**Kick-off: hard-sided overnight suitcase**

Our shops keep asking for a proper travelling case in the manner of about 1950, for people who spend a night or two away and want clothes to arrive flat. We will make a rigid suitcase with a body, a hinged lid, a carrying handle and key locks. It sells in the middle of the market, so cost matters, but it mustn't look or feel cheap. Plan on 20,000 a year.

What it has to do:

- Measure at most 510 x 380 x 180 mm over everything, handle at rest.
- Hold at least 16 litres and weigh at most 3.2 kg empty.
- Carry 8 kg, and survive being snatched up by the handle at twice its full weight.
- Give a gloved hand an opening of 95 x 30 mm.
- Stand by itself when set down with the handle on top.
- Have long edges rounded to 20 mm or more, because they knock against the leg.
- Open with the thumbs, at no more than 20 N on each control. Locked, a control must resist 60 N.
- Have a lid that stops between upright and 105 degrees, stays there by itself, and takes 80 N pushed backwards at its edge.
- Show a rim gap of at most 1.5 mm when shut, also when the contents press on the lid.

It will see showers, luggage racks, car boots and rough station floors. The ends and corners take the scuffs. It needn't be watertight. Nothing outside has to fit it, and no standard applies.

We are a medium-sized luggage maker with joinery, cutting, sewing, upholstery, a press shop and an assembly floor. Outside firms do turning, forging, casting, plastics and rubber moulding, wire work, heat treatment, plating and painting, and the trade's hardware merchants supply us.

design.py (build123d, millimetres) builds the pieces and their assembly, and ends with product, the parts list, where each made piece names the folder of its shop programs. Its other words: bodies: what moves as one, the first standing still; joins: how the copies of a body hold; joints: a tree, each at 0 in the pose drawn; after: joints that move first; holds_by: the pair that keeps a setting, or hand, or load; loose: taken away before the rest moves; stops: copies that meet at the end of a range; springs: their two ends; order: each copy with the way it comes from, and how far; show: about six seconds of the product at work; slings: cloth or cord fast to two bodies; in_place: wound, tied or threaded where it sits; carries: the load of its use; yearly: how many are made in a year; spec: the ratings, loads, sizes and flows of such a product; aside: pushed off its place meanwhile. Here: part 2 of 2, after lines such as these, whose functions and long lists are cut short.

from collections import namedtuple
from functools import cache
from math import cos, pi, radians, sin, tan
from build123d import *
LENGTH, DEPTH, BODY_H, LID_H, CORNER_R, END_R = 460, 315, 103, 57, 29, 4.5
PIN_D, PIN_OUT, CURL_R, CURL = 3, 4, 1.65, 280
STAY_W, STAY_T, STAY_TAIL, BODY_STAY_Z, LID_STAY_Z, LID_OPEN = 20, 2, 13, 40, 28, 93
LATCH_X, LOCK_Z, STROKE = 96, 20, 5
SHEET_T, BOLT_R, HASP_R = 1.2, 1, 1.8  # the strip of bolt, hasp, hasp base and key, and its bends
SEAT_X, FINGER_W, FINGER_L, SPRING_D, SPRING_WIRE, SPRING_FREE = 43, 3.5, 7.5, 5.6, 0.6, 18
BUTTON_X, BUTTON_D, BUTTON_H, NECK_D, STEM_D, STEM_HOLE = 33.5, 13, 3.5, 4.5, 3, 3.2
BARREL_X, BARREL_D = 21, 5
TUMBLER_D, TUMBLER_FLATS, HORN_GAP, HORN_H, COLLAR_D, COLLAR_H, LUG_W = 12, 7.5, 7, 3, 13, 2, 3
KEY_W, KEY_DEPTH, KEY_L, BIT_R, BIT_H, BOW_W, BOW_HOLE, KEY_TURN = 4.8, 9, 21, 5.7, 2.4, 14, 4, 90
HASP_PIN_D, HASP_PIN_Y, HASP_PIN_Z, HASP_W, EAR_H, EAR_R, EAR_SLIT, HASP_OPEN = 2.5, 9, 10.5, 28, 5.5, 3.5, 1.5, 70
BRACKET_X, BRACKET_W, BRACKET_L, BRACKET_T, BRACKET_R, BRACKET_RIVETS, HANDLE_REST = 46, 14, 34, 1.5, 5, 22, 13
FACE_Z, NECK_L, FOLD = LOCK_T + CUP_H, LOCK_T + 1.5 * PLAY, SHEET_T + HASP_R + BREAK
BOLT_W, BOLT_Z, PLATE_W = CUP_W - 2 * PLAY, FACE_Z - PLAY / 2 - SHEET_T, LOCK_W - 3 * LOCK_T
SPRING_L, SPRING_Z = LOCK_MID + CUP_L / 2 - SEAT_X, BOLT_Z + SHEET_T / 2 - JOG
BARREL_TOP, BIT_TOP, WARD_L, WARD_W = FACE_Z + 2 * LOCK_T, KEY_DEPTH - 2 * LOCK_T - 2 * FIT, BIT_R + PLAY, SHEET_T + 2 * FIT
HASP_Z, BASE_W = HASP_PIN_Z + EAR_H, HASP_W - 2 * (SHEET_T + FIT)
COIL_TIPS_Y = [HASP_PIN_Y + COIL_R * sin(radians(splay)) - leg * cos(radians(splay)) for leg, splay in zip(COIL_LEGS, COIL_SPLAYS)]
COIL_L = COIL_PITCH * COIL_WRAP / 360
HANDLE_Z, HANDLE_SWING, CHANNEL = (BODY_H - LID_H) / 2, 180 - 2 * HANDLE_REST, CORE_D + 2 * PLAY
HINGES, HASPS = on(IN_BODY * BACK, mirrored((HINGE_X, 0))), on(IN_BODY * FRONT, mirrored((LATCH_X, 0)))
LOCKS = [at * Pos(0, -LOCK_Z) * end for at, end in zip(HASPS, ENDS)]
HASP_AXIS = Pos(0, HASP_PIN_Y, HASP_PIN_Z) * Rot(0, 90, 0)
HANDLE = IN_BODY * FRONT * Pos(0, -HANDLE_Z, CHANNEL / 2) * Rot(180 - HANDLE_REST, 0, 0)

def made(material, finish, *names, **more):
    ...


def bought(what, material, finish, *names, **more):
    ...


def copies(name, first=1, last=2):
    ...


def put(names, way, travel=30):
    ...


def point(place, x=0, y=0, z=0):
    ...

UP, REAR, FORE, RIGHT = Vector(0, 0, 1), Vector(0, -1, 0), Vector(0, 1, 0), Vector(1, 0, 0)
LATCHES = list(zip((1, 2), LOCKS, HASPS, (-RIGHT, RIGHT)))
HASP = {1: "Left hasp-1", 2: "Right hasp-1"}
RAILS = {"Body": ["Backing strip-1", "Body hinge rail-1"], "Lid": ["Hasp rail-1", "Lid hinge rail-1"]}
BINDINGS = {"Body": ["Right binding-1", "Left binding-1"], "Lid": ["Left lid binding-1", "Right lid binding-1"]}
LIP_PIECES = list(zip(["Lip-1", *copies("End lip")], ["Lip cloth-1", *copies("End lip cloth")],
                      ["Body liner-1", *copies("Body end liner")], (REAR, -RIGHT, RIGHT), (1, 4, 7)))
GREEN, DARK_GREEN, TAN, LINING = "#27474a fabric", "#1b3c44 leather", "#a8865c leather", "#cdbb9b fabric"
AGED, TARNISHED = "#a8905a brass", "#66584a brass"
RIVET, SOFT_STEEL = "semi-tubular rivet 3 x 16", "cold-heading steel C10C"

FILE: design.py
def shell_joins(half, guard):
    wrap, cover, liner = f"{half} wrap-1", f"{half} cover-1", f"{half} liner-1"
    joins = [[piece, wrap, "glue"] for piece in (cover, liner, *RAILS[half])]
    joins += [[piece, rail, "glue"] for piece in (cover, liner) for rail in RAILS[half]]
    for n, binding in enumerate(BINDINGS[half], 1):
        end_cover = f"{half} end cover-{n}"
        joins += [[piece, f"{half} end board-{n}", "glue"] for piece in (wrap, end_cover, f"{half} end liner-{n}")]
        joins += [[binding, cover, "glue"], [binding, end_cover, "glue"], [f"Guard bed-{guard + n - 1}", end_cover, "glue"]]
        joins += [[f"{half} seam-{n}", piece, "sew"] for piece in (binding, f"{half} piping-{n}", cover)]
    return joins


def shell_steps(half, rim, ends, screws, tack, guard):
    """Builds and covers a half whose rim and ends face those ways; tack and guard are the first numbers of its copies."""
    def at_ends(names):
        return [put(name, way, 80) for name, way in zip(names, ends)]

    # Cover, piping and bindings are sewn together flat, and glued round the shell as one skin
    skin = [{"put": [f"{half} cover-1"]}, put(copies(f"{half} piping"), -rim, 120), *at_ends(BINDINGS[half]),
            {"put": copies(f"{half} seam"), "in_place": "threaded"}]
    return [{"group": f"{half} skin", "steps": skin}, {"put": [f"{half} wrap-1"]}, put(RAILS[half], rim, 120),
            *at_ends(copies(f"{half} end board")), *at_ends([copies("Wood screw", *span) for span in screws]),
            put(copies("Tack", tack, tack + 5), -rim), put(copies(f"{half} end cover"), rim, 120), put(f"@{half} skin", -rim, 120),
            *at_ends(copies("Guard bed", guard, guard + 1)), *at_ends(copies("Rim guard", guard, guard + 1)),
            *at_ends([copies("Guard nail", 2 * n - 1, 2 * n) for n in (guard, guard + 1)])]


def lining_steps(half, rim):
    return [put(copies(f"{half} end liner"), rim, 120), put(f"{half} liner-1", rim, 120)]


def foot_steps(n):
    """One foot, built aside."""
    return {"group": f"foot {n}", "steps": [{"put": [f"Foot-{n}"]}, put(f"Foot shank-{n}", FORE)]}


def bench_steps(n):
    """One foot and one lock, each built aside; the lock is greased before its claws are folded."""
    lock = [{"put": [f"Lock housing-{n}"]}, put(f"Latch bolt-{n}", REAR), put(f"Bolt spring-{n}", REAR), put(f"Button-{n}", FORE),
            *[put(f"{piece}-{n}", REAR) for piece in ("Tumbler", "Key barrel", "Wave washer", "Back plate")]]
    return [foot_steps(n), {"group": f"lock {n}", "steps": lock}]


product = {
    "name": "Hard-sided suitcase",
    "yearly": 20000,

    "pieces": {
        **made("plywood", "plywood", "Body wrap", "Lid wrap", "Body end board", "Lid end board", "Lip", "End lip"),
        **made("beech", "beech", "Backing strip"),
        **made("pine", "pine", "Body hinge rail", "Lid hinge rail", "Hasp rail"),
        **made("fabric", GREEN, "Body cover", "Lid cover", "Body end cover", "Lid end cover"),  # leatherette
        **made("leather", DARK_GREEN, "Right binding", "Left binding", "Left lid binding", "Right lid binding", "Guard bed", "Lid stay"),
        **made("card", LINING, "Body liner", "Lid liner", "Body end liner", "Lid end liner"),  # faced with cloth
        **made("fabric", LINING, "Hinge cloth", "Lip cloth", "End lip cloth"),
        **made("steel DC01", TARNISHED, "Rim guard", "Foot"),
        **made("steel DC01", AGED, "Body hinge leaf", "Lid hinge leaf", "Lock housing", "Handle bracket"),
        **made("steel DC01", AGED, "Back plate", set=True),
        **made("steel C45", AGED, "Hasp base", "Left hasp", "Right hasp", "Key"),  # stamped soft, then hardened and tempered
        **made("steel C45", AGED, "Handle core"),  # as drawn
        **made("steel DC01", "zinc steel", "Latch bolt"),
        **made(SOFT_STEEL, AGED, "Hinge pin", "Hasp pin", "Button", "Foot shank", set=True),
        **made(SOFT_STEEL, AGED, "Key barrel"),
        **made("zinc", AGED, "Tumbler"),
        **made("stainless spring steel 301", "stainless steel", "Bolt spring", "Hasp spring"),
        **made("rubber NR", "#1b3c44 rubber", "Handle grip"),
        **bought("waxed linen thread 1.2 mm", "fabric", "#e0d3b4 fabric", "Body seam", "Lid seam"),
        **bought("flanged leather piping 2 x 8, by the metre", "leather", TAN, "Body piping", "Lid piping"),
        **bought(RIVET, SOFT_STEEL, TARNISHED, "Guard rivet", set=True),
        **bought(RIVET, SOFT_STEEL, AGED, "Hinge rivet", "Hasp rivet", "Lock rivet", "Handle rivet", set=True),
        **bought("double-cap rivet 5 x 15, caps 13", SOFT_STEEL, AGED, "Stay rivet", set=True),
        **bought("nail 1.2x13", "mild steel S235", "steel", "Tack"),
        **bought("brass nail 1.2x10", "brass C260", TARNISHED, "Guard nail", "Lip nail"),
        **bought("three-turn wave spring washer 7 x 10, free height 4, 18 N at 2", "stainless spring steel 301", "stainless steel", "Wave washer"),
        "Washer": {"bought": "ISO7089 M3"},
        "Wood screw": {"bought": "WOOD 3x30"},
    },
    "bodies": {
        "body": ["Body wrap-1"],
        "lid": ["Lid wrap-1", "Lid cover-1", "Lid liner-1", *RAILS["Lid"], *BINDINGS["Lid"],
                *[copy for name in ("Lid end board", "Lid end cover", "Lid end liner", "Lid piping", "Lid seam",
                                    "Lid hinge leaf", "Hasp base", "Hasp spring") for copy in copies(name)],
                *[copy for name in ("Rim guard", "Guard bed", "Stay rivet", "Foot", "Foot shank") for copy in copies(name, 3, 4)],
                *[copy for name in ("Guard rivet", "Guard nail", "Hinge rivet") for copy in copies(name, 5, 8)],
                *copies("Wood screw", 9, 12), *copies("Tack", 7, 12), *copies("Hasp rivet", 1, 4), *copies("Washer", 19, 32)],
        "handle": ["Handle core-1", "Handle grip-1"],
        "key": ["Key-1"],
        **{f"hasp {n}": [HASP[n], f"Hasp pin-{n}"] for n in (1, 2)},
        **{f"bolt {n}": [f"Latch bolt-{n}", f"Button-{n}"] for n in (1, 2)},
        **{f"tumbler {n}": [f"Tumbler-{n}"] for n in (1, 2)},
        **{f"barrel {n}": [f"Key barrel-{n}"] for n in (1, 2)},
    },
    "joins": [
        *shell_joins("Body", guard=1), *shell_joins("Lid", guard=3),
        ["Handle grip-1", "Handle core-1", "overmould"],
        ["Hinge cloth-1", "Body liner-1", "glue"], ["Hinge cloth-1", "Lid liner-1", "glue"],
        *[[cloth, piece, "glue"] for lip, cloth, liner, *_ in LIP_PIECES for piece in (lip, liner)],
        *[[f"Hasp pin-{n}", HASP[n], "stake"] for n in (1, 2)],
        *[[f"Foot shank-{n}", piece, how] for n in (3, 4) for piece, how in ((f"Foot-{n}", "weld"), (f"Washer-{n + 16}", "stake"))],
        *[[f"{a}-{n}", f"{b}-{n}", how] for n in (1, 2) for a, b, how in (
            ("Foot shank", "Foot", "weld"), ("Foot shank", "Washer", "stake"), ("Hinge pin", "Body hinge leaf", "stake"),
            ("Button", "Latch bolt", "stake"), ("Back plate", "Lock housing", "stake"))],
    ],
    "joints": [
        {"name": "lid", "type": "hinge", "on": "body", "moves": "lid", "at": point(HINGES[0], z=PIN_OUT), "axis": RIGHT,
         "range": [0, LID_OPEN], "after": {"hasp 1": HASP_OPEN, "hasp 2": HASP_OPEN}, "holds_by": [HASP[1], "Lock housing-1"]},
        {"name": "handle", "type": "hinge", "on": "body", "moves": "handle", "at": point(HANDLE), "axis": RIGHT,
         "range": [0, HANDLE_SWING], "holds_by": "hand"},
        *[joint for n, lock, hasp, outward in LATCHES for joint in (
            {"name": f"button {n}", "type": "slide", "on": "body", "moves": f"bolt {n}", "at": point(lock, BUTTON_X, 0, BOLT_Z),
             "axis": outward, "range": [0, STROKE]},  # unlocked; a turned tumbler stops it within 1 mm
            {"name": f"hasp {n}", "type": "hinge", "on": "lid", "moves": f"hasp {n}", "at": point(hasp * HASP_AXIS), "axis": RIGHT,
             "range": [0, HASP_OPEN], "after": {f"button {n}": STROKE}, "holds_by": [HASP[n], f"Latch bolt-{n}"]},
            {"name": f"lock {n}", "type": "hinge", "on": "body", "moves": f"tumbler {n}", "at": point(lock, BARREL_X, 0, FACE_Z - HORN_H),
             "axis": FORE, "range": [0, KEY_TURN], "holds_by": [f"Wave washer-{n}", f"Tumbler-{n}"]},
            {"name": f"barrel {n}", "type": "hinge", "on": f"tumbler {n}", "moves": f"barrel {n}",  # it spins idle without the key
             "at": point(lock, BARREL_X, 0, FACE_Z - HORN_H), "axis": FORE})],
        {"name": "key", "type": "slide", "on": "barrel 1", "moves": "key", "at": point(LOCKS[0], BARREL_X, 0, BARREL_TOP),
         "axis": FORE, "range": [0, 20], "loose": True},
    ],
    "stops": [
        {"joint": "lid", "at": 0, "between": ["Rim guard-4", "Rim guard-1"]},
        *[{"joint": "handle", "at": at, "between": ["Handle grip-1", "Body cover-1"]} for at in (0, HANDLE_SWING)],
        *[{"joint": f"hasp {n}", "at": HASP_OPEN, "between": [HASP[n], f"Hasp base-{n}"]} for n in (1, 2)],
        *[{"joint": f"{joint} {n}", "at": at, "between": [f"{a}-{n}", f"{b}-{n}"]} for n in (1, 2) for joint, ends, a, b in (
            ("button", (0, STROKE), "Button", "Lock housing"), ("lock", (0, KEY_TURN), "Tumbler", "Latch bolt")) for at in ends],
    ],
    "springs": [spring for n, lock, hasp, _ in LATCHES for spring in (
        {"copy": f"Bolt spring-{n}", "from": ["body", point(lock, SEAT_X + SPRING_L, 0, SPRING_Z)],
         "to": [f"bolt {n}", point(lock, SEAT_X, 0, SPRING_Z)]},
        {"copy": f"Hasp spring-{n}", "from": ["lid", point(hasp, -COIL_L / 2, COIL_TIPS_Y[0], SHEET_T)],
         "to": [f"hasp {n}", point(hasp, COIL_L / 2, COIL_TIPS_Y[1], HASP_Z)]})],
    "slings": [[piece, "body", "lid"] for piece in ("Hinge cloth-1", *copies("Lid stay"))],
    "order": [
        *bench_steps(1), *bench_steps(2),
        {"group": "handle", "steps": [{"put": ["Handle core-1"]}, {"put": ["Handle grip-1"], "in_place": "poured"}]},
        *shell_steps("Body", UP, (RIGHT, -RIGHT), screws=((1, 4), (5, 8)), tack=1, guard=1),
        put(copies("Washer", 1, 8), FORE), put(copies("Guard rivet"), REAR), put("@foot 1", REAR), put("@foot 2", REAR),
        put(copies("Body hinge leaf"), REAR), put(copies("Hinge rivet", 1, 4), REAR),
        put(copies("Washer", 9, 18), REAR), put(copies("Guard rivet", 3, 4), FORE),
        put("@handle", FORE), put(copies("Handle bracket"), FORE), put(copies("Handle rivet", 1, 4), FORE),
        put("@lock 1", FORE), put("@lock 2", FORE), put(copies("Lock rivet", 1, 4), FORE), *lining_steps("Body", UP),
        *[step for lip, cloth, _, inward, nail in LIP_PIECES
          for step in (put(cloth, UP), put(lip, inward), put(copies("Lip nail", nail, nail + 2), inward))],
        put("Hinge cloth-1", FORE), put("Lid stay-1", -RIGHT), put("Lid stay-2", RIGHT), put("Stay rivet-1", RIGHT), put("Stay rivet-2", -RIGHT),
        {"group": "lid", "steps": [
            foot_steps(3), foot_steps(4),
            *shell_steps("Lid", -UP, (-RIGHT, RIGHT), screws=((9, 10), (11, 12)), tack=7, guard=3),
            put(copies("Washer", 19, 26), FORE), put(copies("Guard rivet", 5, 6), REAR), put("@foot 3", REAR), put("@foot 4", REAR),
            put(copies("Lid hinge leaf"), REAR), put(copies("Hinge rivet", 5, 8), REAR),
            put(copies("Washer", 27, 32), REAR), put(copies("Guard rivet", 7, 8), FORE),
            put(copies("Hasp base"), FORE), put(copies("Hasp rivet", 1, 4), FORE), *lining_steps("Lid", -UP)]},
        put("@lid", UP, 60), put("Hinge pin-1", -RIGHT, 50), put("Hinge pin-2", RIGHT, 50),
        put("Stay rivet-3", RIGHT), put("Stay rivet-4", -RIGHT),  # the lid is opened to cap these and to glue the hinge cloth
        put(copies("Hasp spring"), FORE),
        *[step for n, _, _, outward in LATCHES for step in (
            {**put(HASP[n], FORE), "aside": {f"Latch bolt-{n}": outward * STROKE, f"Button-{n}": outward * STROKE}},
            put(f"Hasp pin-{n}", -RIGHT, 40))],
        put("Key-1", FORE),
    ],
    "show": [
        {"move": {"button 1": STROKE, "button 2": STROKE}, "seconds": 0.5},
        {"move": {"hasp 1": HASP_OPEN, "hasp 2": HASP_OPEN}, "seconds": 0.3},
        {"move": {"button 1": 0, "button 2": 0}, "seconds": 0.3},
        {"move": {"lid": LID_OPEN}, "seconds": 2},
        {"move": {"lid": 0}, "seconds": 1.5},
        {"move": {"button 1": STROKE, "button 2": STROKE}, "seconds": 0.2},
        {"move": {"hasp 1": 0, "hasp 2": 0}, "seconds": 0.4},
        {"move": {"button 1": 0, "button 2": 0}, "seconds": 0.2},
        {"move": {"lock 1": KEY_TURN, "handle": 90 - HANDLE_REST}, "seconds": 0.8},
    ],
    "carries": [{"on": ["Body wrap-1"], "newtons": 100}],
    "spec": {"size": [LENGTH, None, BODY_H + LID_H], "grams": 2900,
             "loads": [{"on": "Handle grip-1", "newtons": 300, "way": FORE}, {"joint": "lid", "newtons": 100}, {"joint": "hasp 1", "newtons": 50},
                       {"joint": "button 1", "newtons": 80}, {"joint": "lock 1", "newton_metres": 0.5}]},
}
